**Kick-off: long-endurance inspection drone**

Our customers inspect pipelines and power lines far from mains power. Battery drones give them half an hour, and then the crew drives on. They want a petrol-electric multicopter that stays up for hours, that two people can unload from a van, and that flies within minutes. We plan 60 a year. It is a premium product, but the volume won't carry expensive tooling.

Needs:
- Payload up to 7 kg for 40 minutes, or 3 kg for 1 h 45 min. Fuel may be traded for payload.
- Empty mass 21 kg.
- In flight at most 1.8 m square and 0.7 m high. Packed without tools to 0.7 m square.
- Payloads are up to 300 mm tall and need an open view forward and down. Their mount is fixed: a flat face with four M4 on a 42 mm square round a 12 mm pilot, and an M12 eight-pole socket to IEC 61076-2-101 giving 24 V, 4 A.
- After the loss of any one motor or propeller it must still land under control. If the engine stops at full load, it needs 3 minutes of hover.
- A person beside it must be able to cut the rotors and the ignition by hand. The rotor cut-off must not depend on software.
- No petrol in the compartment that holds the electronics.
- Outdoor use from -20 to 45 °C, in light rain, from rough ground.

Our workshop and regular suppliers cover turning, milling, gear cutting, sheet-metal work, welding, spinning, castings, extrusions, plastic forming and moulding, rubber, printing in several plastics, wood patterns, coating and circuit-board assembly. We have no carbon laminating and won't set it up for this product. Engines, motors, propeller blades and avionics may be bought.

---

**Loads that size everything**

I plan for 24 kg empty plus 9.5 kg of payload and fuel, so 33.5 kg at take-off. Eight rotors then hover at 33.5 × 9.81 / 8 = 41 N each. Control needs well over that, so I design for 3,900 rpm against 3,020 in hover: (3,900/3,020)² = 1.67 times the thrust, or 137 N for a pair. For parts loaded on the ground I assume a 4 g landing.

**1. Eight rotors on four arms**

Four single rotors can't balance once one is lost. Eight arms in a flat ring fit 1.8 m with propellers of about 500 mm and sweep about the same area, but they need eight fold joints, and eight hanging arms crowd the legs when packed. I put two counter-rotating 711 mm propellers on each of four arms. Neighbouring axes are 900 mm apart, so the discs clear by about 180 mm with their tilt. The price is that each lower rotor works in the upper one's wake.

With one rotor dead, its partner gives up to 68 N. The opposite arm drops to match, and the other two rise to 96 N each, under their 137 N. Each pair is canted 3° about its arm, in turn either way, for yaw authority.

**2. Engine for hover, battery for peaks**

Hover takes an estimated 3.73 kW at the shafts. At 85 % motor efficiency and 48 V that is 91 A, plus 6 A for the rest. An engine sized for eight controllers at their 27 A limit would need about 11 kW. I take a 91 cc boxer twin that lasts at 5.9 kW. Through generator (92 %) and rectifier (99 %) it gives 110 A. A 2 kg, 8 Ah battery across the bus covers peaks, and 8 Ah × 44.4 V / 4.66 kW is about 4.6 minutes of hover without the engine.

| Axis | Needs | Has |
|---|---|---|
| Rotor, hover | 3,730 W / 8 / 316 rad/s = 1.48 N·m | 1.6 rated |
| Rotor, full thrust | 2.45 N·m | 3.2 peak |
| Crankshaft, hover | 97/110 × 6.6 = 5.8 N·m | 6.6 lasting |
| Cooling fan | 0.065 N·m, estimated | 0.085 rated |
| Throttle | Return spring, to be measured | 1 N·m / 14 mm = 71 N at the link, stalled |

**3. Petrol in the feet**

A tank in the hull would put petrol beside the electronics. Hollow feet keep it outside and low. Each is a rotation-moulded PA6 tank with 3 mm walls and holds about 3.5 litres. Hoses rise through the legs and enter the engine pod through its flanks, never the hull. Two strainers in each foot, fore and aft of the low point, keep feeding when the aircraft pitches.

**4. A metal frame inside thin skins**

Without laminating, a load-bearing shell would be heavy. An aluminium frame carries the loads: a 3.04 mm lower deck, eight posts, a 2.28 mm arm deck, clamp saddles and a top plate. Hull (2 mm) and lid (1.5 mm) are formed PC-ABS, keep out weather and carry only light fittings. Forming needs one cheap tool each, which suits 60 a year.

Each arm starts in a 41.3 × 1.6 mm tube. At the outer saddle, 137 N × 0.472 m on 1,904 mm³ gives 34 MPa.

**5. Arms that fold down by hand**

Full thrust puts 137 N × 0.3695 m = 51 N·m on the fold. If the lock pin took it, 27 mm from the axis, it would carry 1.9 kN and be hard to draw. So a horn on the knuckle presses on an M5 set screw in the fork, and the sprung pin holds only the arm's weight. The screw is run in until the pin just slides.

A through pivot pin would block the cables. Two stub pins leave 22 mm between their ends for two power leads and a signal lead. Fork and knuckle are milled from 7075. The arm tube is 6061, turned from 38.1 to 34.4 mm.

**6. Cooling a closed engine**

In hover there is no airstream, so two 108 mm fans blow through printed nozzles into sheet jackets over the fins, and through the rectifier's heat sink. A blower on the generator's rotor drives air through passages in its housing. The engine hangs on four rubber mounts. If a cushion tears, the cradle rests on a washer. Silencers lie under the cylinders, with a sheet guard between them and the carburettor.

**7. Payload in the nose**

The engine pod fills the middle, so the payload hangs 175 mm ahead of the centre, where it sees forward and down. The battery sits 172 mm behind it and offsets 0.34 of the payload's 1.23 kg·m.

**8. Cut-offs and wiring**

A contactor feeds all eight rotors. Its enable loop runs through a switch in the tail and a contact in the backup radio, with no processor between. A second switch stops the ignition, and a third opens the battery. Power board and hybrid controller are coated against damp. Leads pass the decks in grommets, the lower deck's filled with sealant, and a rubber insert seals each fork.

**Making**

- Formed and routed: hull, lid, fan mask.
- Rotation-moulded PA6: legs and feet. Metal sleeves carry the clamp load past the plastic.
- Laser-cut 6061: decks, cradle, brackets, foot tongues. Holes for pressed-in nuts are drilled to size.
- Laser-cut and bent 5052: cowl, rails, grille, jackets, heat guard. The generator's cover is spun.
- Milled: forks, knuckles, saddles, motor housings, propeller hubs.
- Turned: posts, pivot discs, lock pins, sleeves, generator housing and rotor hub.
- Welded stainless 304: silencers, from sawn tube and flat blanks.
- Printed ASA: ducts, nozzles, impellers, air scoop, battery tray.
- Bought: engine, generator, motors, blades, battery, converters, avionics, valves.

**Assembly and service**

1. Build the lower deck with posts, leg brackets and rectifier, lay it in the hull, and seal the groove round the heat sink from below.
2. Fit sensors, switches, heat shield, rails, payload plate, converters and controller.
3. Lay a bead of sealant round the hull's holes for the leg spacers, screw on legs, then feet.
4. Fit arm deck, avionics, arm stubs with forks, and top plate.
5. Build the power unit on its cradle and hang it from below.
6. Fit the fan unit from the front and seal the leads where they enter the hull. Then fit the cowl from behind, draw the belly beacon's lead through its hole, plug in the beacon and screw on the belly fairing. Tailpipes and grille follow.
7. Lower in power board and battery from above.
8. Thread and pin each arm, set its stop, fit propellers, close the lid.

Cowl, grille and fan unit come off with the aircraft on its feet. Power board and battery lift out under the lid. A lead that has to be drawn out of the hull, as the fans' must with their unit, is cut free of its sealant and sealed anew. The belly beacon's lead stays: its plug passes the cowl's 8 mm hole once the belly fairing is unscrewed.

**Check against the brief**

- 7 kg payload: to be tested. Hover uses 97 of 110 A, and a hot day or altitude eats into that. At 45 °C the thinner air asks for 91 / √0.906 + 6 = 102 A. What the engine still gives there must be measured, and if it is less, the take-off mass must come down.
- 40 min with 7 kg: to be tested. 33.5 kg leaves 2.5 kg of fuel, of which about 2.35 kg is usable: 2.35 / (5.2 kW × 0.55 kg/kWh) = 49 min. A take-off mass of 33 kg would give 1.85 / (5.1 × 0.55) = 40 min, with no reserve.
- 1 h 45 min with 3 kg: to be tested. I estimate about 2 hours.
- Empty mass 21 kg: missed, at about 24 kg. This is the cost of plastic skins over a metal frame, and it is paid in fuel. I see no cheap cure, so the buyer must say whether 24 kg will do.
- Flight size: met, about 1.62 m square of the 1.8 m allowed and 0.63 m high of 0.7 m, over the turning propellers. The switch boom, not in the model yet, would make it 1.76 m long.
- Packed size: met as drawn, about 0.65 m square of 0.7 m with the blades folded along the arms, but not shown with the switch boom. That stands 0.95 - 0.25 = 0.7 m out of the tail, and folded in two still 0.35 m, so it must also swing flat against the tail, without tools.
- Payload height, view and mount: met, with the face 375 mm above the ground for payloads of 300 mm, but only for payloads that reach less than about 40 mm behind the mount's centre. The engine pod's chin begins there. The buyer must say whether that is deep enough. The socket's 4 A isn't shown: its contacts are rated 2 A each, so the pin layout must give plus and minus two contacts each.
- Loss of one rotor: to be tested. The partner runs above its rated torque, and so do the four rotors on the neighbouring arms, at 96/82 × 1.48 = 1.73 N·m, so the pilot must land soon.
- 3 min without engine: to be tested in the cold. A full pack gives about 4.6 min.
- Cut-off by hand: missed while the rotors turn. The switches are in the tail, and only about 180 mm is free between the rear propellers, so the radio's contact must cut the rotors first. The switches must move to the end of a folding tail boom, 0.95 m behind the centre and past the discs: 0.81 + 0.95 = 1.76 m overall.
- Rotor cut-off without software: met by the switch in the contactor's loop, but missed while the rotors turn: the radio's contact obeys software.
- No petrol in the electronics' compartment: missed for vapour until a leak test, with the air openings and nose drains taped shut, shows the hull tight and a gas meter finds none at its air outlet and nose drains. No fuel line enters it, but vapour would come in by six ways. Non-slump fluorosilicone sealant, which stands petrol, fills four: the 14 mm holes that bring the level senders' leads from the legs, the lead grommets over the engine pod, whose bores are too full of leads to take a plug, the 4 mm groove round the heat sink, and the 27 mm holes in the hull's walls round the leg spacers. The fifth, the air outlet in the tail, has to stay open. It lies about 50 mm behind the grille, and vapour from a hot engine that stands can rise into it. The sixth, two 6 mm drains in the nose about 90 mm ahead of the pod, stays open too. If the meter finds any at one of these openings, that opening must move. The ignition unit, the throttle servo and the priming pump do share the engine pod with the fuel lines. So the ignition unit is potted and ignition-protected, and servo and pump are brushless, the servo with a contactless position sensor.
- -20 to 45 °C, rain, rough landings: to be tested.
- Price and tooling: not costed. The rotation moulds for legs and feet count here beside the forming tools.
- Unloaded by two, flying within minutes: about 12 kg each without fuel. The time to unfold, start and warm the engine is to be measured.

Weak spots: I estimate the cylinder heads at 215 °C at full power on a 45 °C day. The ASA nozzles stand 26 mm from the exhaust flanges and rely on the fans running on after a stop, so their heat soak must be measured. The ignition switch stops the fans too, so the nozzles, which hold the fuel hoses, must be sheet aluminium, and screwed to the fan bracket, because their glued joint to the ASA ducts would soften. The payload hangs before the fan intakes, so the heads need checking with it fitted. The stop screw can't correct the lock hole's distance from the pivot, so both holes are reamed in one set-up.

**Stop switches among the propellers, plastic beside the exhaust**

The model that follows has neither the switch boom nor the metal nozzles. For the boom, the fold joints, the stiffness in the rotors' wake and the run of the switches' leads have to be worked out. For the nozzles it is a shape that can be bent from sheet, with its screws and hose clips. Both hold up the release, and so do the hull's leak test and the gas measurement at its air outlet and drains.

design.py (build123d, millimetres) builds the pieces and their assembly, and ends with product, the parts list, where each made piece names the folder of its shop programs. Its other words: bodies: what moves as one, the first standing still; joins: how the copies of a body hold; joints: a tree, each at 0 in the pose drawn; stops: copies that meet at the end of a range; loops: pins that close a linkage; springs: their two ends; cables: drawn only; order: each copy with the way it comes from, and how far; show: about six seconds of the product at work; yearly: how many are made in a year; spec: the ratings, loads, sizes and flows of such a product; drives: what moves each axis; tools: tool points with their payload; balances: it walks, flies, swims or balances; tolerances: datums, sizes and fits that matter, by piece. Part 1 of 6:

FILE: design.py
import contextlib
import functools
import math

from build123d import *

# Petrol-electric drone with four folding arms and eight coaxial rotors. The nose is at -y; +x is the aircraft's left.

SIDES = (1, -1)
LEAD_IN = 0.6
CLEARANCE = {2.5: 2.9, 3: 3.4, 4: 4.5, 5: 5.5, 6: 6.6}  # ISO 273, medium
PITCH = {2.5: 0.45, 3: 0.5, 4: 0.7, 5: 0.8, 6: 1}
COUNTERSINK = {3: 6.72, 4: 8.96, 5: 11.2}  # ISO 10642
CLINCH = {3: (4.2, 6.3, 1.5), 4: (5.4, 7.9, 2), 5: (6.4, 8.7, 2), 6: (8.7, 11, 4)}  # shank, body and height of self-clinching nuts


def mirrored(*points):
    return [(side * x, y) for x, y in points for side in SIDES]


def polar(r, angle, across=0):
    a = math.radians(angle)
    return r * math.cos(a) - across * math.sin(a), r * math.sin(a) + across * math.cos(a)


# ---- axes
ARM_AZIMUTHS = (-45, 45, 135, 225)
ARM_NAMES = ("front left", "rear left", "rear right", "front right")
CANT = 3  # each rotor pair is turned about its arm, in turn either way, for yaw authority
UPPER_HANDS = (-1, 1, -1, 1)  # 1: anticlockwise from above; the lower rotors turn the other way
UPPER_ANGLES, LOWER_ANGLES = (93, 80, 100, 87), (131, 43, 137, 49)
FOLD_R, FOLD_Z = 268, 523
DIHEDRAL = 4
ARM_L = 369.5  # fold axis to rotor axis
PROP_D = 711  # 28 inch

# ---- hull and lid
SKIN, LID_SKIN = 2, 1.5  # thermoformed PC-ABS over an aluminium frame
SEAM_Z, CREASE_Z, FLOOR_Z = 524, 404, 380
# A plan is nose, shoulder x, shoulder y, bulge of the flank, half width. The tail mirrors the nose
FLOOR_PLAN, CREASE_PLAN, SEAM_PLAN = (242, 72, 227, 6, 176), (260, 81, 244, 7, 199), (263, 88, 244, 8, 215)
SEAM_GAP, SEAL_T, SEAL_INSET = 1, 12, (3, 9.5)
LEDGE_Z, LEDGE_T, LEDGE_W, LEDGE_TAB = 517, 3, 10, 26  # bonded inside the hull's rim; it carries the seal and the lid's lugs
LUG_ALONG, LUG_Z, LUG_LEAN, LUG_W = (0.22, 0.78), 541, 27, 14  # two screws in each flank of the lid, by their share of its length
RUBBER_T, RUBBER_SET = 1, 0.85  # sealing washers, free and fitted
LID_PLAN, LID_PLAN_Z = (236, 72, 220, 8, 189), 572
LID_ARCH_Z, LID_ARCH_R, LID_EDGE_R = 568, 1700, 6
LID_SLOT = ((52, 535), (60, 546))  # half width and height of its lower and upper corners
WINDOW_W, WINDOW_TOP, WINDOW_R, WINDOW_Z, WINDOW_DRAFT = 56, 21, 7, 420, 1
WINDOWS = ((0, -251, 0), (107, -187, 62), (-107, -187, -62))  # x, y of the recess's floor, and its turn from the nose
TAIL_RECESS = (0, 251, 180)  # holds three switches
SWITCHES, SWITCH_D = {"Ignition stop switch": (12, -6), "Rotor disarm switch": (-12, -6), "Master switch": (0, 10)}, 12
BEZEL_W, BEZEL_H, BEZEL_T, SENSOR_EYE_D = 46, 35, 5, 22
BEZEL_SCREWS, SENSOR_SIZE = mirrored((17.5, 12), (17.5, -12)), (42, 31, 14)
BEACON_Y, BEACON_NECK = -150, 12
SCOOP_Y, FILTER_T, SCOOP_WALL = -228, 10, 1.6
WEIR_Y, SILL_RISE = -200, 3  # behind the filter the sill rises to a weir as high as the slot, and rain runs out again at the front
NOSE_DRAINS, DRAIN_D = mirrored((48, -222)), 6  # at the low end in forward flight
RECTIFIER_Y, VENT_Y = 23, 224.5
SINK_W, SINK_L, SINK_H, SINK_BASE, SINK_FINS, SINK_FIN_T = 120, 90, 18, 5, 17, 1.6  # 0.05 m2 in the fans' air
FLOOR_OPENINGS = {"heat sink": (RECTIFIER_Y, SINK_W + 8, SINK_L + 8, 8), "air outlet and drain": (VENT_Y, 48, 9, 4)}  # y, width, length, corner

# ---- frame
DECK_T, PLATE_T = 3.04, 2.28
DECK_Z = FLOOR_Z + SKIN
DECK_TOP = DECK_Z + DECK_T
STUB_D, STUB_WALL, STUB_START = 41.275, 1.6, 86  # 1 5/8 inch tube
NOTCH_D, ROOT_SEAL_T, ROOT_SEAL_R = 43.5, 1.6, (191, 216)
SADDLE_W, SADDLE_H, SADDLE_T, SADDLE_GAP, SADDLE_BOLT = 66, 25.5, 9.525, 1.5, 27
SADDLE_RS, SADDLE_BORE = (96, 160), STUB_D + 0.05
ARM_DECK_TOP = FOLD_Z - SADDLE_H
ARM_DECK_Z = ARM_DECK_TOP - PLATE_T
TOP_PLATE_Z = FOLD_Z + SADDLE_H
LID_POST_H, LID_POST_R, LID_POST_STUD = 12, 128, 10  # its stud reaches into the stub, and so clocks it
LID_TOP = TOP_PLATE_Z + PLATE_T + LID_POST_H + LID_SKIN
LID_POSTS = [polar(LID_POST_R, a) for a in ARM_AZIMUTHS]
SADDLE_BOLTS = [polar(r, a, s * SADDLE_BOLT) for a in ARM_AZIMUTHS for r in SADDLE_RS for s in SIDES]
RISER_R, SIGNAL_RISERS = 57, ((18, 62), (-18, -62))  # where cables rise through the arm deck
RISERS = [polar(RISER_R, a) for a in ARM_AZIMUTHS]
DRIVER_HOLE = 8
POST_D, POST_L = 9.525, ARM_DECK_Z - DECK_TOP
MIDDLE_POSTS, FRAME_THREAD = mirrored(*[polar(LID_POST_R, side * 45, side * SADDLE_BOLT) for side in (-1, 1)]), 10
END_POSTS = mirrored(*[polar(166, side * 45, side * 48) for side in (-1, 1)])  # they hang the payload and the battery from the outer saddles
POSTS = MIDDLE_POSTS + END_POSTS
LEG_TOE = 23
BRACKET_FACE, BRACKET_T, BRACKET_W = 158, 9.53, 86
BRACKET_LOW, BRACKET_HIGH, BRACKET_RAIL, SHELF_T = (-18, 34), (-8, 32), 19, 9
BRACKET_FEET = mirrored(*[polar(BRACKET_FACE - BRACKET_T / 2, -LEG_TOE, t) for t in BRACKET_LOW])
BRACKET_HEADS = mirrored(*[polar(BRACKET_FACE - BRACKET_T / 2, -LEG_TOE, t) for t in BRACKET_HIGH])
SHELF_SCREWS, WIDE_WASHER = mirrored(polar(BRACKET_FACE - BRACKET_T / 2, -LEG_TOE, SHELF_T)), (15, 5.3, 1.2)  # each leg's third screw, which keeps it from splaying
PAYLOAD_T, PAYLOAD_W, PAYLOAD_Y, PAYLOAD_SPACER_D = 4.76, 62, (-238, -130), 10
PAYLOAD_SCREWS = mirrored((21, -212), (21, -139))
PAYLOAD_AT, PAYLOAD_PITCH, PAYLOAD_PILOT = (0, -175), 42, 12  # four M4 on a square round a pilot
PAYLOAD_HOLES = mirrored(*[(PAYLOAD_PITCH / 2, PAYLOAD_AT[1] + side * PAYLOAD_PITCH / 2) for side in SIDES])
PAYLOAD_SOCKET, SOCKET_THREAD, SOCKET_HOLE, SOCKET_L = (0, -224), 16, 23, 16  # M12 socket to IEC 61076-2-101, on an M16 x 1.5 body
GROMMETS, FAN_LEADS = mirrored((59, 90)), mirrored((98, -49))
ENGINE_GROMMET, FAN_GROMMET, ARM_GROMMET, SIGNAL_GROMMET = (20, 15, 3, 25), (12, 8, 3, 16), (25, 19, 2, 31), (16, 12, 2, 21)  # hole, bore, panel, flange

# ---- legs and feet
LEG_WALL = TANK_WALL = 3
SOLE_TOP = 99  # the leg stands on the foot here
# z; x, y of the outer front and outer rear corners; x of the inner face; y of the inner front and rear corners; crown of the outer face
LEG_ROWS = ((SOLE_TOP, 189, -68, 203, 56, 162, -72, 60, 3), (125, 185.5, -72, 199, 51.5, 158, -76, 55.5, 3), (180, 178, -81.5, 191, 39.5, 150, -85.5, 43.5, 3),
            (245, 169, -94, 182.5, 20, 141, -98, 24, 4), (305, 163, -106, 174.5, -2.5, 133.5, -110, 1.5, 4), (360, 161, -117, 180, -22, 128, -121, -18, 4),
            (415, 162.5, -126, 199.5, -35, 125.5, -133, -31, 2.5), (447, 164, -130, 207, -37, 124, -139, -33, 2))
LEG_EDGE_R, LEG_PANEL_H, LEG_PANEL_R, LEG_PANEL_BLEND, LEG_PANEL_X = 6, 2.2, 12, 8, (150, 170)
LEG_PANELS = (((-78, 231), (11, 231), (-20, 320), (-42, 394), (-107, 394)), ((-60, 105), (45, 105), (37, 149), (-65, 149)))  # raised panels, y and z
LEG_GAP, LEG_SCREW_T, LEG_SCREW_Z, SLEEVE_D, SLEEVE_HOLE, LEAD_HOLE, LEAD_OUT = 0.4, 28, 416, 14.8, 15, 14, 175
SHELF_Z = FLOOR_Z - LEG_GAP
SHOULDER_SEATS, SEAT_D = (185, 198), 21  # flat seats moulded into both walls of the shoulder, along its screws
SPACER_D, SPACER_FLOOR, SPACER_HOLE = 20.637, 6, 27
HAND_HOLE, HAND_HOLE_D, HOSE_D, HOSE_Z = (-34, 338), 26, 6, 340  # in the leg's inner wall, for the shelf's insert and the fuel hose
ANKLE_NUT_L, SLEEVE_HEAD_D, SLEEVE_HEAD_T, SLEEVE_COUNTERBORE = 9, 20, 2, 6.2
UPPER_SLEEVE_L = SHOULDER_SEATS[1] + SLEEVE_HEAD_T - BRACKET_FACE - SPACER_FLOOR
NUT_PILOT_D, NUT_PILOT_L, NUT_KEY, NUT_KEY_DEPTH = 10, 5.5, 8, 4
ANKLE_Z, ANKLE_SCREWS = 122, ((-50, 20), (34, 30))  # y and length of the two lower sleeves
TONGUE_X, TONGUE_T, TONGUE_Y, TONGUE_Z = 166.5, 6.35, (-60, 44), (62, 133)
TONGUE_FACE = TONGUE_X + TONGUE_T
TONGUE_SCREWS, TONGUE_SLOT_L = ((-42, 78), (-8, 74), (26, 78)), 8.5  # the middle screw locates; the outer two have slots for the tank's shrinkage
INSERT_D, INSERT_SHANK, INSERT_FLANGE, INSERT_L = 9, 2.4, (24, 2.5), 10.5
TANK_INSERT_D, TANK_INSERT_L, TANK_INSERT_HEAD, POCKET_DEPTH = 8, 11, (12, 1), 13  # heat-set in blind pockets that the mould's pegs form
PICKUP, SENDER, PICKUP_D, PICKUP_HOLE, PICKUP_L, SENDER_L = (185, 8), (185, -25), 9, 14, 24, 89  # under the leg
PURGE, PURGE_L, PURGE_HOSE_D = (185, -8.5), 9, 5  # where the priming pump returns air and fuel
BRANCH_DROP, BRANCH_R, BRANCH_REACH, BRANCH_Z, BRANCH_SPLAY, STRAINER = 30, 40, 100, 19, 20, (12, 24)  # a strainer ahead of and one behind the floor's low point
FILLER, FILLER_D, FILLER_CORE = (230, 118), 30, 23
# y; z of the top inside and outside; x of the top inside and outside; z of the belt; x of the belt inside and outside; z of the bottom
FOOT_ROWS = ((-250, 91, 82, 176, 261, 26, 172, 280, 18), (-125, 99, 86, 168, 270, 29, 163, 289, 9), (0, 102, 88, 165, 273, 32, 160, 292, 4),
             (125, 99, 87, 168, 270, 35, 163, 289, 9), (250, 92, 84, 176, 261, 38, 172, 280, 18))
FOOT_X, FOOT_NOSE, FOOT_TAIL, FOOT_SKEW, FOOT_EDGE_R = 226, -218, 232, 13, 6
PAD_INNER_Y, PAD_HALF_W, PAD_TUCK = 85, 48, 7

# ---- engine pod
SHIELD_T, COWL_T, MASK_T = 0.61, 0.91, 1.5
POD_TOP = FLOOR_Z - SHIELD_T
POD_SECTION = ((122, POD_TOP), (135, 268), (94, 165))  # half width and height at the top, the waist and the floor
POD_FLOOR = POD_SECTION[2][1]
POD_WAIST_R, POD_FLOOR_R, BEND_R = 20, 30, 1.5
MASK_BACK, COWL_Y, EXHAUST_PORT_D = -58, (-57, 167), 38
MASK_DISH_Y, MASK_DISH_R, MASK_RIM_R, MASK_FLARE, MASK_COLLAR_Y = -87, 2.5, 2.4, 4.6, -72
CHIN = ((-100, 2), (-150, 36))  # y and rise over the pod's floor
CHIN_SLOT, CHIN_SLOT_R, CHIN_SLOT_DEPTH = ((52, -130), (55.5, -115), (27, -105.5)), (3.5, 3.5, 140), 26  # its lower lip is bowed
FAN_X, FAN_Z, FAN_Y, FAN_BORE, FAN_HUB_D, FAN_BLADES, FAN_DEPTH = 65, 294, -76, 108, 58, 12, 11
FAN_TWIST, VANE_T, FAN_RPM = 25, 3.4, 9000  # a pitch of 158, fine enough to work against the cylinder's fins
FAN_SEAT, FAN_MOTOR_H, FAN_MOTOR_BC, SPIDER_T = 12, 20.5, 19, 3  # 3506 outrunner
FAN_WEB, FAN_BOSS_D, FAN_FLATS, FAN_POCKET = 3, 10, 7.5, 16  # the flats drive the impeller
DUCT_LUG_X, DUCT_LUG_Y, DUCT_LUG_TOP = 15, -49, POD_TOP - PLATE_T - FAN_Z
DUCT_SCREWS = mirrored(*[(FAN_X + s * DUCT_LUG_X, DUCT_LUG_Y) for s in SIDES])
# The nozzle leads a fan's air into its cylinder's jacket; its spout blows through the rectifier's sink. About the fan's axis, outward and up
NOZZLE_WALL, NOZZLE_CONE, NOZZLE_L, NOZZLE_X, NOZZLE_Y, NOZZLE_R, NOZZLE_LIP_X = 1.6, 13, 21, (-35, 36), (-37, 37), 10, -26
NOZZLE_DENT_X, SPOUT_X, SPOUT_Y, SPOUT_MOUTH, FAN_LEAD_HOLE = 15, (-53, -26), (6, 80), 12, (0, 4.5, 6)
HOSE_CLIP_Y, HOSE_CLIP_T, HOSE_SEATS = -9, 8, ((54, 12.5, HOSE_D), (46, 13.5, PURGE_HOSE_D))
HOSE_GROMMET, HOSE_GROMMET_Y, HOSE_NECK = (16, 12, 1.5, 21), -32, 15  # in the cowl, behind each leg
FAN_BRACKET_W, FAN_BRACKET_Y, FAN_BRACKET_SCREWS = 172, (-57, -28), mirrored((44, -34))  # screwed from below
RAIL_T, RAIL_L, RAIL_Y, RAIL_INNER_X, RAIL_DROP = 1.21, 160, 48, 104, 21  # the cowl is screwed to two rails from outside
RAIL_TOP_X, RAIL_TOP_PITCH, RAIL_SIDE_DROP, RAIL_SIDE_PITCH = 111, 140, 14, 112
RAIL_SCREWS = mirrored(*[(RAIL_TOP_X, RAIL_Y + side * RAIL_TOP_PITCH / 2) for side in SIDES])
GRILLE_TOP_SCREWS, GRILLE_FLOOR_SCREWS, GRILLE_FLANGE, GRILLE_FLANGE_W = mirrored((46, 178)), mirrored((40, 155)), 20, 148
BELLY_W, BELLY_Y, BELLY_T = 116, (-55, 25), 6.5
BELLY_SCREWS, BELLY_BEACON = mirrored((48, -44), (48, 14)), (0, -30)

# ---- power unit
CRANK_Z, CASE_Y, CYLINDER_Y = 290, (-22, 66), 22
CRADLE_Z, CRADLE_T = 353, 4.76
CRADLE_SCREWS = mirrored((20, -12), (20, 56))
MOUNTS = mirrored((95, -24), (95, 135))
CUSHION_D, CUSHION_H, CUSHION_SET, MOUNT_HOLE, MOUNT_STEM, MOUNT_NECK = 22, 10, 9, 14, 10, 14
GENERATOR_BC, GENERATOR_REGISTER = 54, 36
GENERATOR_OD, GENERATOR_STACK, GENERATOR_END, GENERATOR_GAP_D, GENERATOR_BORE = 115, 30, 6.5, 87, 72  # frameless 115 x 30
GENERATOR_AIR, VENT_D, HUB_VENT_D, KEYWAY_TO = 0.6, 14, 16, 11.5
GENERATOR_SEAT, GENERATOR_BASE, GENERATOR_STEP, GENERATOR_CAN_L = 14.5, 4, 12, 45  # along the crank, from the crankcase
GENERATOR_NECK_D, GENERATOR_CAN_D, GENERATOR_SHRINK = 116, 132, 0.09  # the stator is shrunk in, and three dog points stand in its back
PASSAGE_D, PASSAGE_R, PASSAGE_PITCH = 5.4, 62, 6  # air passages through the housing's wall; angles count from the top
STATOR_SCREW_ANGLES, STATOR_SCREW_L, DOG_D, DOG_L, COVER_SCREW_Z = (60, 180, 300), 10, 3.5, 2.5, 40.5
LEAD_ANGLES, LEAD_Z, LEAD_HOLE_D = (50, 62, 74, -50), 8, 6.6  # three phases and the winding's sensor
BLOWER_D, BLOWER_EYE, BLOWER_BACK, BLOWER_T, BLOWER_H, BLOWER_BLADES = 116, 76, 40.5, 1.5, 11, 12  # on the rotor's hub
COVER_Z, COVER_L, COVER_R, COVER_PLAY = 67, 31, 4, 0.3
CRANK_D, CRANK_TAPER, HUB_START, HUB_WEB, KEY_W, KEY_L = 20, 1 / 5, GENERATOR_SEAT - 2, 18, 4, 12  # the nut draws the hub onto a 1:5 taper, which holds 125 N m; DIN 6885 key
EXHAUST_X, EXHAUST_Z, EXHAUST_SCREW, GASKET_T, EXHAUST_FLANGE_T = 66, 254, 25, 0.76, 2.66
CAN_D, CAN_Y, CAN_Z, CAN_WALL, CAN_CAP_T = 38.1, (6, 156), 216, 0.9, 0.91
PIPE_D, PIPE_HOLE, PIPE_L, OUTLET_Y, OUTLET_START, WEDGE_WASHER_T = 22.225, 22.5, 25, 115, 14, 1.8
TAIL_D, TAIL_WALL, TAIL_X, TAIL_MITRE, TAIL_SLIT, CLAMP_W = 25.4, 1.5, (88, 120), 22, (2.4, 14), 9  # the tailpipes stand out of the cowl, cut to its slope
STAY_ANGLE, STAY_T, STAY_W, STAY_Z, STAY_SCREW_Z = 108, 1.52, 14, (12.5, 34), (17, 26)  # each can is stayed to the generator's housing
SILENCER_BAFFLE_Y, SILENCER_BAFFLE_HOLE = 70, 19
GUARD_X, GUARD_Y, GUARD_Z, GUARD_R, GUARD_TAB, GUARD_SCREW_X = 40.5, 63, (180, 236), 12, 13, 48  # screens carburettor, filter and servo from the silencers
GUARD_LUG = (45, 246)  # y and z: screwed to the crankcase here, the guard braces the servo plate
VALVE_X, VALVE_Z, VALVE = 60, 208, (22, 34, 24)  # one for each foot
GUARD_SCREWS = mirrored((GUARD_SCREW_X, GUARD_Z[0] + 6), (GUARD_SCREW_X, GUARD_Z[1] - 6))
HEADER_Z, HEADER, HEADER_OUTLET, PUMP_D, PUMP_L, PUMP_AT = 231, (0, 0, 90, (34, 38, 50)), -12, 18, 34, (-26, 39)
CHOKE_D, CHOKE_L, CHOKE_Z = 19, 13, 233
THROTTLE_Z, SERVO_Z, LEVER_L, LINK_Y, LINK_T = 238, 200, 14, -7.25, 1.52
SERVO_PLATE_T, SERVO_PLATE_SCREWS = 3.04, mirrored((16, -20))
SERVO_SCREWS = [(x, z) for x in (34.85, -14.65) for z in (-5, 5)]  # standard servo
FIN_X, FIN_PITCH, FIN_COUNT, FIN_T, FIN_W, FIN_Z, HEAD_X = 43, 5, 11, 1.2, 76, (-34, 46), 99  # 0.09 m2 a cylinder
JACKET_X, JACKET_Y, JACKET_FLAP_X, JACKET_FLAP = (30, 103), (-16.5, 60), (42, 100), 38  # the flap turns the air down behind the barrel
JACKET_ROOF_SCREWS, JACKET_SIDE_SCREWS, PLUG_HOLE = [(35, y) for y in (2, 42)], [(y, -20) for y in (2, 42)], 19
IGNITION = (0, 144, 90, (34, 56, 16))

# ---- bought units on the decks: x, y, turn, (width, length, height)
EAR_T, EAR_OUT = 2.5, 5
BOARD_T, STANDOFF_D, STANDOFF_L = 1.6, 4.2, 12
POWER_BOARD, POWER_BOARD_SIZE = (0, -168), (124, 96)  # in the nose, where a socket spanner reaches its studs from above
POWER_BOARD_HOLES = mirrored((36, -43), (36, 43))
POWER_OUTLETS = [(side * 56, y) for side in SIDES for y in (-33, -11, 11, 33)]
POWER_STUDS = {"rotors +": (-12, 38), "generator -": (12, 38), "bus +": (-12, -38), "battery -": (12, -38)}
PRESSED_STUDS, STUD_PINS, STUD_PITCH, STUD_HOLE = ("rotors +", "generator -", "battery -"), 5, 2.54, 1.5  # 250 A press-fit terminals
POWER_AUX = {"24 V": (-31, 16), "payload": (-31, -8), "12 V": (31, 16), "5 V": (31, -8), "backup 5 V": (-31, -29), "sense": (31, -28)}
CONTROLLER, CONTROLLER_SIZE = (0, 92), (92, 60)
CONTROLLER_HOLES = mirrored((41, -25), (41, 25))
CONTROLLER_PLUGS = {"supply": (24, -24), "sense": (8, -24), "CAN": (-8, -24), "starter": (-23, -24), "engine": (-24, 24), "servo": (-8, 24), "ignition": (8, 24), "fuel": (25, 24),
                    "stop": (-41, 12), "armed": (41, 0), "left level": (41, -12), "right level": (-41, -12), "fans": (-41, 0)}
RECTIFIER, RECTIFIER_SCREW, RECTIFIER_EAR_T, SINK_SCREWS = (80, 40, 22), 33.5, 5, mirrored((48, -34), (48, 34))
CONVERTER = (32, 56, 17)
CONVERTERS = {"Converter 24 V": (-114, 38), "Converter 12 V": (76, 38), "Converter 5 V": (114, 38), "Payload converter": (72, -66), "Backup converter": (-72, -66)}
MAIN_FUSE, CONTACTOR, BOOT_H = (-76, 38, 0, (20, 56, 24)), (0, -58, 90, (40, 64, 22)), 8
AUTOPILOT, GNSS_RECEIVER = (0, 0, 0, (44, 94, 26)), (84, 0, 0, (30, 44, 12))
RADIOS = ((0, 92, 90, (36, 44, 16)), (0, -92, 90, (36, 44, 16)))
GNSS_ANTENNAS, GNSS_POST_H = [(side * 134, 4, 0, (46, 46, 13)) for side in SIDES], 50  # just under the lid, above all metal
ANTENNAS, ANTENNA_SPLAY = mirrored((142, 62)), 30
BATTERY, BATTERY_Y, TRAY_FLOOR, TRAY_WALL = (120, 78, 104), 172, 6, 2  # in the tail, against the payload's moment
STRAP_W, STRAP_T, STRAP_FOOT, STRAP_SCREW = 25.4, 1.5, 18, 11
STRAP_PAD, PAD_SET, CHIN_FILTER, VENT_FILTER = (72, STRAP_W, 5), 3.4, (124, 30, 2), (56, 15, 2)
BATTERY_STRAP = (BATTERY[0] + 4, BATTERY[1], BATTERY[2] + TRAY_FLOOR + PAD_SET)

# ---- arm fold, about the fold axis with x along the arm
FORK_W, FORK_GAP, CHEEK_R, FORK_FACE, FORK_BACK, FORK_CHIN, FORK_CORNER_R = 42, 34, 17.5, -19, -26, -24, 6
EAR_Y, LOCK_AT, LOCK_EAR_R = 4.2, (-12, 23.75), 5.75
SPIGOT_L, GLUE_GAP, ARM_BORE, WIDE_BORE, DOWEL_D, DOWEL_L, DOWEL_IN = 32, 0.35, 18, 22, 4, 6, 16  # drawn tube; glass beads in the epoxy keep the gap even
DOWEL_HOLE = 4.2  # in the tubes: the epoxy fills the play
FORK_HOLLOW, KNUCKLE_HOLLOW = (31.75, 13), (25.4, 38)  # diameter and depth to which their spigots are bored out
KNUCKLE_W, KNUCKLE_R, KNUCKLE_GAP, KNUCKLE_ROOF, HORN_W, CREST_W = 31.8, 14, 21, 9.5, 8, 22
RING_D, RING_X, KNUCKLE_WEB, KNUCKLE_CORNER_R = 42, (20, 31), 16, 5
PIVOT_D, BUSH_D, BUSH_L, DISC_D, DISC_T, DISC_SCREW_R = 10, 12, 7, 34, 2.5, 12
DISC_SCREWS = [polar(DISC_SCREW_R, a) for a in (60, 180, 300)]
LOCK_D, LOCK_TIP, LOCK_L, LOCK_TRAVEL, LOCK_BORE_END, KNOB_D, KNOB_L = 6, -2.5, 16, 7.1, 28, 11, 12
LOCK_FACE, LOCK_PLAY, LOCK_POSITION, LOCK_NOSE = 30, 0.06, 0.04, 1.2  # the pin is parallel: with the arm lifted against its stop, only the spring holds it in
STOP_Z, STOP_L, STOP_OUT = 24.5, 6, 0.6  # the stop is an M5 set screw, run in until the pin just slides; it takes up 0.5 either way
KNOB_GROOVES, KNOB_GROOVE = (2.5, 6.5), (2, 1.5)  # where each begins; width and depth
KNOB_Y = LOCK_FACE
LOCK_END, LOCK_STEM_HOLE, KNOB_THREAD = KNOB_Y + 5, 3.2, 6
CABLE_SEAL_X, CABLE_SEAL_L, ARM_LEADS = -30, 10, ((-4.2, -1.5, 6), (4.2, -1.5, 6), (0, 5.5, 3.5))  # y, z and diameter of each lead in the seal
LOCK_SPRING_D, LOCK_WIRE, LOCK_SPRING_L = 5.6, 0.6, LOCK_BORE_END - LOCK_TIP - LOCK_L
FOLD_RANGE = DIHEDRAL + math.degrees(math.acos(FORK_FACE / math.hypot(RING_X[0], RING_D / 2)) - math.atan2(RING_D / 2, RING_X[0]))
TUBE_D, TUBE_TIP_D, TUBE_BORE, TUBE_PARALLEL = 38.1, 34.4, 31.75, 30  # turned from 1 1/2 inch tube

# ---- rotor pair, about the rotor axis with x along the arm
HOUSING_D, HOUSING_H, HOUSING_BORE, HOUSING_BOSS, HOUSING_BOSS_W = 75.5, 39, 68.5, 40.5, 36
TUBE_L = ARM_L - RING_X[1] - HOUSING_BOSS
MOTOR_PLATE_D, MOTOR_PLATE_T, MOTOR_PLATE_WEB, MOTOR_PLATE_RECESS = 71, 8, 4, 60
RIM_SCREW_ANGLES = (45, 135, 225, 315)
MOTOR_SCREWS = [polar(35 / 2, a) for a in RIM_SCREW_ANGLES]
PHASE_HOLE, PHASE_HOLE_D = (0, 23), 9
MOTOR_H, BELL_Z, BELL_BLEND = 27.5, (3.3, 25.5), 2
ESC = (0, 0, 0, (26, 39, 10))
LIGHT_W, LIGHT_H, LENS_BACK, LIGHT_SCREW, LIGHT_BOARD_T = 38, 15, 30, 10.5, 1
HUB_L, HUB_W, HUB_T, HUB_BLOCK, HUB_BLOCK_R, HUB_SCREW_Y, HUB_PILOT = 58, 22, 5, 17.6, 2, 6, 5
BLADE_PIVOT, BLADE_EYE_R, BLADE_EYE_T, BLADE_SLOT, BLADE_PIN_D, CAP_T = 19, 9.5, 6.4, 7, 6, 3.04
# from the pivot: station, chord, blade angle, thickness, sweep, droop
BLADE_ROWS = ((14, 17, 0, 5.2, 0, 0), (28, 23, 11, 5.4, 0, 0), (58, 45, 20, 5.2, 1, 0), (96, 58, 18, 5, 2, 0), (160, 54, 12, 4.2, 1, -1),
              (240, 41, 8.5, 3, 0, -3), (300, 28, 7, 2.1, -2, -5), (326, 17, 6.5, 1.4, -4, -6), (PROP_D / 2 - BLADE_PIVOT, 7, 6, 0.8, -6, -6.5))
_corner = (HUB_BLOCK / 2 - HUB_BLOCK_R - BLADE_PIVOT, HUB_W / 2 - HUB_BLOCK_R)
BLADE_RANGE = math.degrees(math.atan2(_corner[1], _corner[0]) - math.asin((BLADE_EYE_R + HUB_BLOCK_R) / math.hypot(*_corner)))


# ================================================================ features that many pieces share
def on_face(origin, normal, x=None):
    """The place whose z axis is that normal."""
    normal = Vector(normal).normalized()
    x = x or ((1, 0, 0) if abs(normal.Z) > 0.99 else Vector(0, 0, 1).cross(normal))
    return Plane(origin, x_dir=x, z_dir=normal).location


def up(points, z):
    return [Pos(x, y, z) for x, y in points]


def down(points, z):
    return [Pos(x, y, z) * Rot(180, 0, 0) for x, y in points]


def rod(d, z0, z1, mode=Mode.ADD, at=None):
    """A cylinder along z, at each of those places."""
    with Locations(*[place * Pos(0, 0, (z0 + z1) / 2) for place in at or [Pos()]]):
        Cylinder(d / 2, abs(z1 - z0), mode=mode)


def block(x, y, z, mode=Mode.ADD, r=0):
    """A block between those limits, with upright edges of radius r."""
    with BuildSketch(Plane.XY.offset(min(z))) as plan:
        with Locations((sum(x) / 2, sum(y) / 2)):
            size = abs(x[1] - x[0]), abs(y[1] - y[0])
            RectangleRounded(*size, r) if r else Rectangle(*size)
    extrude(plan.sketch, abs(z[1] - z[0]), mode=mode)


def both(size):
    return -size / 2, size / 2


def drill(places, d, depth, above=0):
    """Holes that go in at those places, against their z."""
    rod(d, -depth, above, Mode.SUBTRACT, places)


def countersink(places, d, to=2):
    """90 degree seats that narrow from d."""
    with Locations(*[place * Pos(0, 0, (to - d) / 4) for place in places]):
        Cone(to / 2, d / 2, (d - to) / 2, mode=Mode.SUBTRACT)


def turned(profile, mode=Mode.ADD):
    """A body of revolution about z, from (r, z) corners."""
    with BuildSketch(Plane.XZ) as section:
        Polygon(*profile, align=None)
    revolve(section.sketch, Axis.Z, mode=mode)


def round_holes(points, d):
    with Locations(*points):
        Circle(d / 2, mode=Mode.SUBTRACT)


def rounded_wire(points, radii, plane=Plane.XY):
    """A closed outline through the corners, each rounded by its radius."""
    points, ends, edges = [Vector(p) for p in points], [], []
    radii = radii if isinstance(radii, (tuple, list)) else [radii] * len(points)
    for a, b, c, r in zip(points[-1:] + points, points, points[1:] + points[:1], radii):
        u, v = (a - b).normalized(), (c - b).normalized()
        half = math.radians(u.get_angle(v)) / 2
        ends.append((b + u * (r / math.tan(half)), b + (u + v).normalized() * (r / math.sin(half) - r), b + v * (r / math.tan(half))) if r else (b, None, b))
    for here, there in zip(ends, ends[1:] + ends[:1]):
        if here[1] is not None:
            edges.append(Edge.make_three_point_arc(*here))
        if (there[0] - here[2]).length > 1e-6:
            edges.append(Edge.make_line(here[2], there[0]))
    return Wire([plane * e for e in edges])


def outline(points, radii=0, plane=Plane.XY):
    return Face(rounded_wire(points, radii, plane))


def inset_polygon(points, by):
    """An anticlockwise polygon moved in by that much."""
    points, moved = [Vector(p) for p in points], []
    for a, b, c in zip(points[-1:] + points, points, points[1:] + points[:1]):
        u, v = (b - a).normalized(), (c - b).normalized()
        m, n = Vector(-u.Y, u.X), Vector(-v.Y, v.X)
        moved.append(b + (m + n) * (by / (1 + m.dot(n))))
    return moved


def symmetric(half):
    """An outline from its corners at +x, taken upward."""
    return list(half) + [(-x, y) for x, y in half[::-1]]


def bent_section(path, radii, t, plane):
    """The section of a bent sheet: t thick to the left of that path, with those inside radii."""
    normals = [Vector(a[1] - b[1], b[0] - a[0]).normalized() for a, b in zip(path, path[1:])]
    left = [Vector(p) + (m + n) * (t / (1 + m.dot(n))) for p, m, n in zip(path, normals[:1] + normals, normals + normals[-1:])]
    turns = [(Vector(b) - Vector(a)).cross(Vector(c) - Vector(b)).Z > 0 for a, b, c in zip(path, path[1:], path[2:])]
    near = [0, *[r + t * turn for r, turn in zip(radii, turns)], 0]
    far = [0, *[r + t * (not turn) for r, turn in zip(radii, turns)], 0]
    return outline(list(path) + left[::-1], near + far[::-1], plane)


def border(faces):
    """The edges round a patch of faces."""
    edges = [edge for face in faces for edge in face.edges()]
    return [edge for edge in edges if sum(edge.is_same(other) for other in edges) == 1]


def skin_place(solid, start, way):
    """Where a line from outside meets a skin, with z along the skin's normal."""
    point, normal = min(solid.find_intersection_points(Axis(start, way)), key=lambda hit: (hit[0] - Vector(start)).length)
    return on_face(point, normal, Vector(0, 1, 0).cross(normal))


def unit_place(unit, z):
    return Pos(unit[0], unit[1], z) * Rot(0, 0, unit[2])


def ears(*units):
    """The two screws of each boxed unit."""
    return [(x + dx, y + dy) for x, y, turn, size in units for side in SIDES for dx, dy in [polar(side * (size[1] / 2 + EAR_OUT), turn + 90)]]


def shifted(points, by):
    return [(x + by[0], y + by[1]) for x, y in points]


# ================================================================ hull and lid
def plan_wire(plan, z, inset=0):
    """The six-sided plan of hull and lid: nose, tail and four flanks, each an arc."""
    nose, sx, sy, bulge, half = plan
    flank = Vector(half - sx, sy).normalized()
    out = Vector(flank.Y, -flank.X)
    nose_out = Vector(*polar(1, 2 * math.degrees(math.atan((nose - sy) / sx)) - 90))
    shoulder = Vector(sx, -sy) - (out + nose_out) * (inset / (1 + out.dot(nose_out)))
    waist = Vector(half - inset / out.X, 0)
    quarter = [Vector(0, inset - nose), shoulder, (shoulder + waist) / 2 + out * bulge, waist]
    side = quarter + [Vector(p.X, -p.Y) for p in quarter[2::-1]]
    ring = [Vector(p.X, p.Y, z) for p in side + [Vector(-p.X, p.Y) for p in side[-2:0:-1]]]
    return Wire([Edge.make_three_point_arc(ring[k], ring[(k + 1) % 12], ring[(k + 2) % 12]) for k in range(1, 12, 2)])


def between(a, b, t):
    return tuple(p + (q - p) * t for p, q in zip(a, b))


@functools.cache
def hull_form(inset=0, over=0):
    """The hull as a solid, less a wall of inset, running on above the seam by over."""
    top = between(CREASE_PLAN, SEAM_PLAN, 1 + over / (SEAM_Z - CREASE_Z))
    rows = [(FLOOR_PLAN, FLOOR_Z + inset, 0.42 * inset), (CREASE_PLAN, CREASE_Z + 0.5 * inset, 0.97 * inset), (top, SEAM_Z + over, inset)]
    return Solid.make_loft([plan_wire(*row) for row in rows], ruled=True)


def window_place(x, y, turn):
    return on_face((x, y, WINDOW_Z), (*polar(1, turn - 90), 0)) * Rot(WINDOW_DRAFT, 0, 0)


@functools.cache
def window_recess(grow=0):
    """A sensor's recess, open below so that it leaves the tool."""
    with BuildPart() as recess:
        sections = []
        for out, flare in ((-grow, 0), (30, 5)):
            half, top = WINDOW_W / 2 + grow + flare, WINDOW_TOP + grow + flare
            sections.append(outline(symmetric(((half + 1, -70), (half - 2, top))), (0, *[WINDOW_R + grow + flare] * 2, 0), Plane.XY.offset(out)))
        loft(sections, ruled=True)
        fillet(recess.faces().sort_by(Axis.Z)[0].edges().sort_by(Axis.Y)[1:], 2 + grow)
    return recess.part


@functools.cache
def hull_skin(inset=0, over=0):
    with BuildPart() as skin:
        add(hull_form(inset, over))
        with Locations(*[window_place(*w) for w in (*WINDOWS, TAIL_RECESS)]):
            add(window_recess(inset), mode=Mode.SUBTRACT)
    return skin.part


def notch_places():
    return [on_face((*polar(235, a), FOLD_Z), (*polar(1, a), 0)) for a in ARM_AZIMUTHS]


def leg_screw_place(side, t, out):
    """A place on the line of an upper leg screw, t aft of their middle."""
    x, y = polar(out, -LEG_TOE, t)
    nx, ny = polar(1, -LEG_TOE)
    return on_face((side * x, y, LEG_SCREW_Z), (side * nx, ny, 0))


def lead_place(side):
    """Where the level sender's lead passes from a leg through the hull's chamfer."""
    x, y = polar(LEAD_OUT, -LEG_TOE)
    nx, ny = polar(1, -LEG_TOE)
    return on_face((side * x, y, (FLOOR_Z + CREASE_Z) / 2), (side * nx, ny, -0.85))


def switch_places():
    return [window_place(*TAIL_RECESS) * Pos(*spot) for spot in SWITCHES.values()]


def hull_wall_holes():
    """Places, diameter and depth of what is drilled through the walls."""
    windows = [window_place(*w) for w in WINDOWS]
    return [(windows, SENSOR_EYE_D + 1, 4), ([w * Pos(x, y) for w in windows for x, y in BEZEL_SCREWS], CLEARANCE[2.5], 4),
            (switch_places(), SWITCH_D + 0.2, 4),
            ([leg_screw_place(s, t * LEG_SCREW_T, 195) for s in SIDES for t in SIDES], SPACER_HOLE, 20), ([lead_place(s) * Pos(0, 0, 3) for s in SIDES], LEAD_HOLE, 9)]


def strap_screws(size, y):
    return mirrored((size[0] / 2 + STRAP_SCREW, y))


STRAP_SCREWS = strap_screws(BATTERY_STRAP, BATTERY_Y)
POD_HOLES = ((RAIL_SCREWS + GRILLE_TOP_SCREWS, CLEARANCE[3]), (FAN_BRACKET_SCREWS, CLEARANCE[4]), (FAN_LEADS, FAN_GROMMET[3] + 2), (GROMMETS, ENGINE_GROMMET[3] + 3), (MOUNTS, MOUNT_NECK + 2))
HULL_FLOOR_HOLES = (*POD_HOLES, (POSTS + BRACKET_FEET, 9), (PAYLOAD_SCREWS, PAYLOAD_SPACER_D + 0.5), (PAYLOAD_HOLES, CLEARANCE[5]), ([PAYLOAD_SOCKET], SOCKET_HOLE), (ANTENNAS, 6.6),
                    (SHELF_SCREWS, WIDE_WASHER[0] + 1), (NOSE_DRAINS, DRAIN_D))


def make_hull():
    with BuildPart() as hull:
        add(hull_skin())
        add(hull_skin(SKIN, 1), mode=Mode.SUBTRACT)
        drill(notch_places(), NOTCH_D, 65)
        for places, d, depth in hull_wall_holes():
            drill(places, d, depth, 1)
        with BuildSketch(Plane.XY.offset(FLOOR_Z - 1)):
            for y, *size in FLOOR_OPENINGS.values():
                with Locations((0, y)):
                    RectangleRounded(*size)
            for points, d in HULL_FLOOR_HOLES:
                with Locations(*points):
                    Circle(d / 2)
        extrude(amount=SKIN + 2, mode=Mode.SUBTRACT)
    return hull.part


def lid_arch(y):
    return LID_ARCH_Z - LID_ARCH_R + math.sqrt(LID_ARCH_R**2 - y**2)


@functools.cache
def lid_form(inset=0, under=0):
    """The lid as a solid, less a wall of inset: leaning facets under a top that arches from nose to tail."""
    low = SEAM_Z + SEAM_GAP - under
    flat = math.sqrt(LID_ARCH_R**2 - (LID_TOP - LID_ARCH_Z + LID_ARCH_R) ** 2)
    stations = [flat + (280 - flat) * k / 4 for k in range(5)]
    with BuildPart() as lid:
        add(Solid.make_loft([plan_wire(between(SEAM_PLAN, LID_PLAN, (low - SEAM_Z) / (LID_PLAN_Z - SEAM_Z)), low, 1.14 * inset), plan_wire(LID_PLAN, LID_PLAN_Z, 1.14 * inset)], ruled=True))
        with BuildSketch(Plane.YZ):
            with BuildLine():
                for side in SIDES:
                    ThreePointArc(*[(side * y, lid_arch(y) - inset) for y in stations[::2]])
                    Line((side * 280, lid_arch(280) - inset), (side * 280, 600))
                Line((-flat, LID_TOP - inset), (flat, LID_TOP - inset))
                Line((-280, 600), (280, 600))
            make_face()
        extrude(amount=250, both=True, mode=Mode.SUBTRACT)
        fillet(border(lid.faces().filter_by(lambda face: face.normal_at().Z > 0.9)), LID_EDGE_R - inset)
    return lid.part


def lid_place(y):
    """A place on the middle line of the lid's arch."""
    return Pos(0, y, lid_arch(y)) * Rot(-math.degrees(math.asin(y / LID_ARCH_R)), 0, 0)


def lid_slot():
    return outline(symmetric(LID_SLOT), 3.3, Plane.XZ.offset(225))


def lid_lugs():
    """On the lid's flanks: z up and x outward."""
    flank = plan_wire(between(SEAM_PLAN, LID_PLAN, (LUG_Z - SEAM_Z) / (LID_PLAN_Z - SEAM_Z)), LUG_Z).edges().sort_by_distance((160, -120, LUG_Z))[0]
    spots = [(flank @ along, (flank % along).cross(Vector(0, 0, 1))) for along in LUG_ALONG]
    return [on_face((sx * p.X, sy * p.Y, LUG_Z), (0, 0, 1), (sx * out.X, sy * out.Y, 0)) for p, out in spots for sx in SIDES for sy in SIDES]


LUG_SCREW = Rot(0, 90 - LUG_LEAN, 0)
LUG_FACE = LUG_SCREW * Pos(0, 0, -LID_SKIN - 0.2)


def lid_screw_places():
    return [lug * LUG_SCREW for lug in lid_lugs()]


def make_lid():
    with BuildPart() as lid:
        add(lid_form())
        add(lid_form(LID_SKIN, 1), mode=Mode.SUBTRACT)
        drill(notch_places(), NOTCH_D, 65)
        extrude(lid_slot(), 50, dir=(0, -1, 0), mode=Mode.SUBTRACT)
        drill(up(LID_POSTS, LID_TOP), CLEARANCE[4], 4, 1)
        drill(lid_screw_places(), CLEARANCE[5], 4, 1)
        drill([lid_place(BEACON_Y)], BEACON_NECK + 0.2, 4, 1)
    return lid.part


def between_arms(azimuth):
    start = (STUB_D / 2 + ROOT_SEAL_T) * math.sqrt(2)
    return outline([polar(start, azimuth), polar(400 + start, azimuth, -400), polar(400 + start, azimuth, 400)])


def make_lid_seal(azimuth):
    """The strip between two arms. It stands on the ledge behind the seam; the lid's leaning wall squeezes it by 2.7 mm and is centred by it"""
    with BuildPart() as seal:
        extrude(Face(plan_wire(SEAM_PLAN, 0, SEAL_INSET[0]), [plan_wire(SEAM_PLAN, 0, SEAL_INSET[1])]), SEAL_T, dir=(0, 0, 1))
        extrude(between_arms(azimuth), SEAL_T + 1, both=True, mode=Mode.INTERSECT)
    return seal.part

def make_ledge(azimuth):
    plan, wall = between(CREASE_PLAN, SEAM_PLAN, (LEDGE_Z - CREASE_Z) / (SEAM_Z - CREASE_Z)), SKIN + 0.05
    with BuildPart() as ledge:
        extrude(Face(plan_wire(plan, 0, wall), [plan_wire(plan, 0, wall + LEDGE_W)]), LEDGE_T, dir=(0, 0, 1))
        tab = outline([(2, -LUG_W - 4), (2, LUG_W + 4), (9 - LEDGE_TAB, LUG_W / 2 + 2), (9 - LEDGE_TAB, -LUG_W / 2 - 2)], (0, 0, 3, 3))
        extrude([lug * Pos(0, 0, -LUG_Z) * tab for lug in lid_lugs()], LEDGE_T, dir=(0, 0, 1))
        extrude(between_arms(azimuth), LEDGE_T + 1, both=True, mode=Mode.INTERSECT)
    return ledge.part


def make_lid_lug():
    """About the point where its screw meets the lid"""
    foot, back = LEDGE_Z + LEDGE_T - LUG_Z, 10 - LEDGE_TAB
    low, high = ((LUG_FACE * Pos(down_face, 0)).position for down_face in (6, -6))
    with BuildPart() as lug:
        extrude(outline([(back, foot), (-3, foot), (-3, low.Z - 2), (low.X, low.Z), (high.X, high.Z), (back, high.Z)], 0, Plane.XZ), LUG_W / 2, both=True)
        drill([LUG_FACE], 5, 9.5)
    return lug.part


def make_air_scoop():
    """Lines the lid's slot, holds its filter and traps the rain behind it; the air goes over the weir"""
    (low_half, low), (half, high) = LID_SLOT
    with BuildPart() as trap:
        add(Solid.make_loft([rounded_wire(symmetric(((low_half - 1, z), (half + 3, LID_ARCH_Z))), 2, Plane.XZ.offset(-y)) for y, z in ((SCOOP_Y - 1, low), (WEIR_Y + 1, low + SILL_RISE))], ruled=True))
        add(lid_form(LID_SKIN + 0.1 + SCOOP_WALL, 1), mode=Mode.INTERSECT)
        block(both(200), (WEIR_Y - SCOOP_WALL, WEIR_Y + 2), (low - 1, high), Mode.SUBTRACT)
        block(both(200), (SCOOP_Y - 2, SCOOP_Y), (low - 1, LID_ARCH_Z), Mode.SUBTRACT)
    with BuildPart() as scoop:
        extrude(outline(symmetric(((half - 4, low - 2), (half + 8, LID_ARCH_Z))), 3, Plane.XZ.offset(-WEIR_Y)), WEIR_Y - SCOOP_Y + 40, dir=(0, -1, 0))
        add(lid_form(LID_SKIN + 0.1, 1), mode=Mode.INTERSECT)
        extrude(Pos(0, SCOOP_Y + 225) * lid_slot(), 50, dir=(0, -1, 0), mode=Mode.SUBTRACT)
        add(trap.part, mode=Mode.SUBTRACT)
        block(both(200), (SCOOP_Y - FILTER_T - 1, -300), (high - 1, LID_ARCH_Z), Mode.SUBTRACT)  # no feather edges
        extrude(Face(Wire.make_circle(400, Plane.XY.offset(low - 3)), [plan_wire(between(SEAM_PLAN, LID_PLAN, (low - SEAM_Z) / (LID_PLAN_Z - SEAM_Z)), low - 3, LID_SKIN + 0.2)]), 4, dir=(0, 0, 1), mode=Mode.SUBTRACT)
    return scoop.part


def make_intake_filter():
    """Drawn flat, a little larger than the scoop."""
    with BuildPart() as foam:
        extrude(outline(inset_polygon(symmetric(LID_SLOT), -0.4), 3.7), FILTER_T)
    return foam.part


def make_sensor_bezel():
    with BuildPart() as bezel:
        block(both(BEZEL_W), both(BEZEL_H), (0, BEZEL_T), r=4)
        loft([outline(symmetric(((w, -h), (w, h))), 2.5, Plane.XY.offset(z)) for w, h, z in ((9, 5.5, 0), (9, 5.5, 1), (13, 10, BEZEL_T))], ruled=True, mode=Mode.SUBTRACT)
        drill(up(BEZEL_SCREWS, BEZEL_T), CLEARANCE[2.5], BEZEL_T)
        drill(up(BEZEL_SCREWS, BEZEL_T), 5.4, 2.6)
    return bezel.part


def make_sensor_gasket():
    """Between sensor and wall; it seals the eye and the four screws"""
    with BuildPart() as gasket:
        with BuildSketch():
            RectangleRounded(*SENSOR_SIZE[:2], 3)
            round_holes([(0, 0)], SENSOR_EYE_D + 1)
            round_holes(BEZEL_SCREWS, CLEARANCE[2.5])
        extrude(amount=RUBBER_T)
    return gasket.part


# ================================================================ legs and feet
def leg_corners(row):
    _, fx, fy, rx, ry, inner, inner_front, inner_rear, crown = row
    return [(inner, inner_front), (fx, fy), ((fx + rx) / 2 + crown * 1.3, (fy + ry) / 2), (rx, ry), (inner, inner_rear)]


@functools.cache
def leg_loft(inset):
    r = LEG_EDGE_R - inset
    return Solid.make_loft([rounded_wire(inset_polygon(leg_corners(row), inset), (r, r, 200 - inset, r, r), Plane.XY.offset(row[0])) for row in LEG_ROWS])


def leg_panel(corners, back, inset):
    with BuildPart() as panel:
        extrude(outline(inset_polygon(corners, inset), LEG_PANEL_R - inset, Plane.YZ.offset(back)), 60, dir=(1, 0, 0))
        add(leg_loft(inset - LEG_PANEL_H), mode=Mode.INTERSECT)
        fillet(border(panel.faces().filter_by(lambda face: face.normal_at().X > 0.6)), LEG_PANEL_BLEND - inset)
    return panel.part


@functools.cache
def leg_form(inset=0):
    """The left leg as a solid, less a wall of inset. Its shoulder takes the hull's chamfer and floor."""
    with BuildPart() as leg:
        add(leg_loft(inset))
        add([leg_panel(corners, back, inset) for corners, back in zip(LEG_PANELS, LEG_PANEL_X)])
        if inset:
            split(bisect_by=Plane.XY.offset(SOLE_TOP + inset), keep=Keep.TOP)
            split(bisect_by=Plane.XY.offset(LEG_ROWS[-1][0] - inset), keep=Keep.BOTTOM)
        add(hull_form(-LEG_GAP - inset), mode=Mode.SUBTRACT)
        r, slope = SEAT_D / 2, inset * math.tan(math.radians(22.5))
        for place, recessed in leg_seats(1):
            rise, flare = (4.5, 2.5) if place.position.Z > FLOOR_Z else (6, 6)
            top = r - inset * math.tan(math.atan2(rise, flare) / 2)
            with Locations(place * Pos(0, 0, -inset)):
                if recessed:
                    Cone(r + 0.5 + slope, r + 8.5 + slope, 8, align=(Align.CENTER, Align.CENTER, Align.MIN), mode=Mode.SUBTRACT)
                Cone(top + flare, top, rise, align=(Align.CENTER, Align.CENTER, Align.MAX))
    return leg.part


def ankle_place(side, y, out):
    return on_face((side * (TONGUE_FACE + out), y, ANKLE_Z), (side, 0, 0))


def ankle_nut_place(side, y, out=0):
    return on_face((side * (TONGUE_X - out), y, ANKLE_Z), (-side, 0, 0))


def leg_seats(side):
    """The flat seats of a leg's sleeves, nuts and spacers, looking out of it, and whether they dip into the leaning wall."""
    inner, outer = ([leg_screw_place(side, t * LEG_SCREW_T, out) for t in SIDES] for out in SHOULDER_SEATS)
    ankles = [place for y, length in ANKLE_SCREWS for place in (ankle_place(side, y, length - SLEEVE_HEAD_T), ankle_nut_place(side, y, ANKLE_NUT_L - SLEEVE_HEAD_T))]
    return [(place, True) for place in outer + ankles] + [(place * Rot(180, 0, 0), False) for place in inner]


def hand_hole_place(side):
    return on_face((side * (LEG_ROWS[5][5] - 2), *HAND_HOLE), (-side, 0, 0))


def leg_holes(side):
    """Places, diameter and depth of what the jig drills."""
    seats = [place for place, recessed in leg_seats(side) if recessed]
    return [(seats[:2], SLEEVE_HOLE, SHOULDER_SEATS[1] - SHOULDER_SEATS[0] + 1), (seats[2:], SLEEVE_HOLE, LEG_WALL + 1), ([lead_place(side) * Pos(0, 0, -2) * Rot(180, 0, 0)], LEAD_HOLE, 8),
            ([hand_hole_place(side)], HAND_HOLE_D, 10), (up([SHELF_SCREWS[side < 0]], SHELF_Z), INSERT_D, LEG_WALL + 1)]


def tongue_slot(side):
    (y0, y1), x0, x1 = TONGUE_Y, TONGUE_X - 0.3, TONGUE_FACE + 0.3
    return outline([(side * x0, y0 - 4), (side * x1, y0 - 4), (side * x1, y1 + 4), (side * x0, y1 + 4)], 3.3, Plane.XY.offset(SOLE_TOP))


def handed(shape, side):
    return shape if side > 0 else shape.mirror(Plane.YZ)


@functools.cache
def make_leg(side):
    if side < 0:
        return handed(make_leg(1), side)
    with BuildPart() as leg:
        add(leg_form())
        add(leg_form(LEG_WALL), mode=Mode.SUBTRACT)
        for places, d, depth in leg_holes(side):
            drill(places, d, depth, 1)
        extrude(tongue_slot(side), LEG_WALL + 1, both=True, mode=Mode.SUBTRACT)
        drill(down([PICKUP, PURGE, SENDER], SOLE_TOP), PICKUP_HOLE, LEG_WALL + 1, 1)
    return leg.part


def sleeve_outside(length):
    """Its flange holds the leg on a flat seat, and the clamp load passes by the plastic."""
    r, head, seat = SLEEVE_D / 2, SLEEVE_HEAD_D / 2, length - SLEEVE_HEAD_T
    return [(r - 0.5, 0), (r, 0.5), (r, seat), (head, seat), (head, length)]


def make_sleeve(length):
    with BuildPart() as sleeve:
        turned([(0, 0), *sleeve_outside(length), (0, length)])
        rod(CLEARANCE[6], 0, length, Mode.SUBTRACT)
        rod(11, length - SLEEVE_COUNTERBORE, length, Mode.SUBTRACT)
    return sleeve.part


def ankle_nut_outside():
    r = NUT_PILOT_D / 2
    return [(r - 0.5, -NUT_PILOT_L), (r, 0.5 - NUT_PILOT_L), (r, 0), *sleeve_outside(ANKLE_NUT_L)]


def make_ankle_nut():
    """Its pilot stands in the tongue, and a hexagon key holds it."""
    with BuildPart() as nut:
        turned([(3, -NUT_PILOT_L), *ankle_nut_outside(), (3, ANKLE_NUT_L)])
        socket(ANKLE_NUT_L, (NUT_KEY + 0.1) / math.sqrt(3), NUT_KEY_DEPTH)
    return nut.part


SPACER_L = SHOULDER_SEATS[0] - BRACKET_FACE


def make_leg_spacer():
    """Stands between the bracket and the leg's inner seat; the shoulder sleeve is socketed in it"""
    with BuildPart() as spacer:
        rod(SPACER_D, 0, SPACER_L)
        rod(CLEARANCE[6], 0, SPACER_L, Mode.SUBTRACT)
        rod(SLEEVE_HOLE, SPACER_FLOOR, SPACER_L, Mode.SUBTRACT)
    return spacer.part


def foot_corners(row):
    _, top_in, top_out, x_in, x_out, belt, belt_in, belt_out, bottom = row
    tuck = (belt - bottom) * 0.6
    return [(belt_in + tuck, bottom), (belt_out - tuck, bottom), (belt_out, belt), (x_out, top_out), (x_in, top_in), (belt_in, belt)]


def foot_end(y, belt, lean, inset=0):
    """One of the planes that close the foot; its normal points out."""
    nx, ny = polar(1, -90 - FOOT_SKEW if y < 0 else 90)
    normal = Vector(nx, ny, math.tan(math.radians(lean))).normalized()
    return Plane(Vector(FOOT_X, y, belt) - normal * inset, z_dir=normal)


FOOT_ENDS = ((FOOT_NOSE, 27, 19), (FOOT_TAIL, 38, 31))  # y and height of the crease, and the rake above it


@functools.cache
def foot_form(inset=0):
    """The left foot as a solid, less a wall of inset: a fuel tank of 3.5 litres, with a recess for the leg's tongue."""
    with BuildPart() as recess:
        (y0, y1), z0, grow = TONGUE_Y, TONGUE_Z[0], 1.5 + inset
        extrude(outline([(y0 - grow, z0 - grow), (y1 + grow, z0 - grow), (y1 + grow, 120), (y0 - grow, 120)], (12 + inset, 12 + inset, 0, 0), Plane.YZ.offset(150)),
                TONGUE_FACE + inset - 150, dir=(1, 0, 0))
        fillet(recess.faces().sort_by(Axis.X)[-1].edges().sort_by(Axis.Z)[:-1], 1 + inset)
    with BuildPart() as foot:
        add(Solid.make_loft([rounded_wire(inset_polygon(foot_corners(row), inset), FOOT_EDGE_R - inset, Plane.XZ.offset(-row[0])) for row in FOOT_ROWS]))
        for y, belt, rake in FOOT_ENDS:
            for lean in (rake, -30):
                split(bisect_by=foot_end(y, belt, lean, inset), keep=Keep.BOTTOM)
        split(bisect_by=Plane.XY.offset(SOLE_TOP - inset), keep=Keep.BOTTOM)
        add(recess.part, mode=Mode.SUBTRACT)
    return foot.part


@functools.cache
def filler_place(side):
    return skin_place(handed(foot_form(), side), (side * FILLER[0], FILLER[1], 150), (0, 0, -1))


def insert_places(side, x=TONGUE_FACE):
    return [on_face((side * x, y, z), (-side, 0, 0)) for y, z in TONGUE_SCREWS]


def foot_holes(side):
    return [([filler_place(side)], FILLER_D, 5), (up([(side * x, y) for x, y in (PICKUP, PURGE, SENDER)], SOLE_TOP), PICKUP_D, 5)]


def insert_pocket():
    """Under z = 0, with a seat for the insert's head."""
    r, (head, seat) = TANK_INSERT_D / 2, TANK_INSERT_HEAD
    with BuildPart() as pocket:
        turned([(0, 0), (head / 2 + 0.1, 0), (head / 2 + 0.1, -seat), (r, -seat), (r, -POCKET_DEPTH), (0, -POCKET_DEPTH)])
    return pocket.part


def insert_boss():
    """The wall that forms over a pocket's peg."""
    r, floor = TANK_INSERT_D / 2 + TANK_WALL, -POCKET_DEPTH - TANK_WALL
    with BuildPart() as boss:
        revolve(outline([(0, -1), (r + 3, -1), (r, -TANK_WALL - 2), (r, floor), (0, floor)], (0, 0, 0, TANK_WALL, 0), Plane.XZ), Axis.Z)
    return boss.part


@functools.cache
def make_foot(side):
    if side < 0:
        return handed(make_foot(1), side)
    with BuildPart() as foot:
        add(foot_form())
        add(foot_form(TANK_WALL), mode=Mode.SUBTRACT)
        with Locations(*insert_places(side)):  # the wall runs unbroken behind the inserts
            add(insert_boss())
            add(insert_pocket(), mode=Mode.SUBTRACT)
        for places, d, depth in foot_holes(side):
            drill(places, d, depth, 1)
    return foot.part
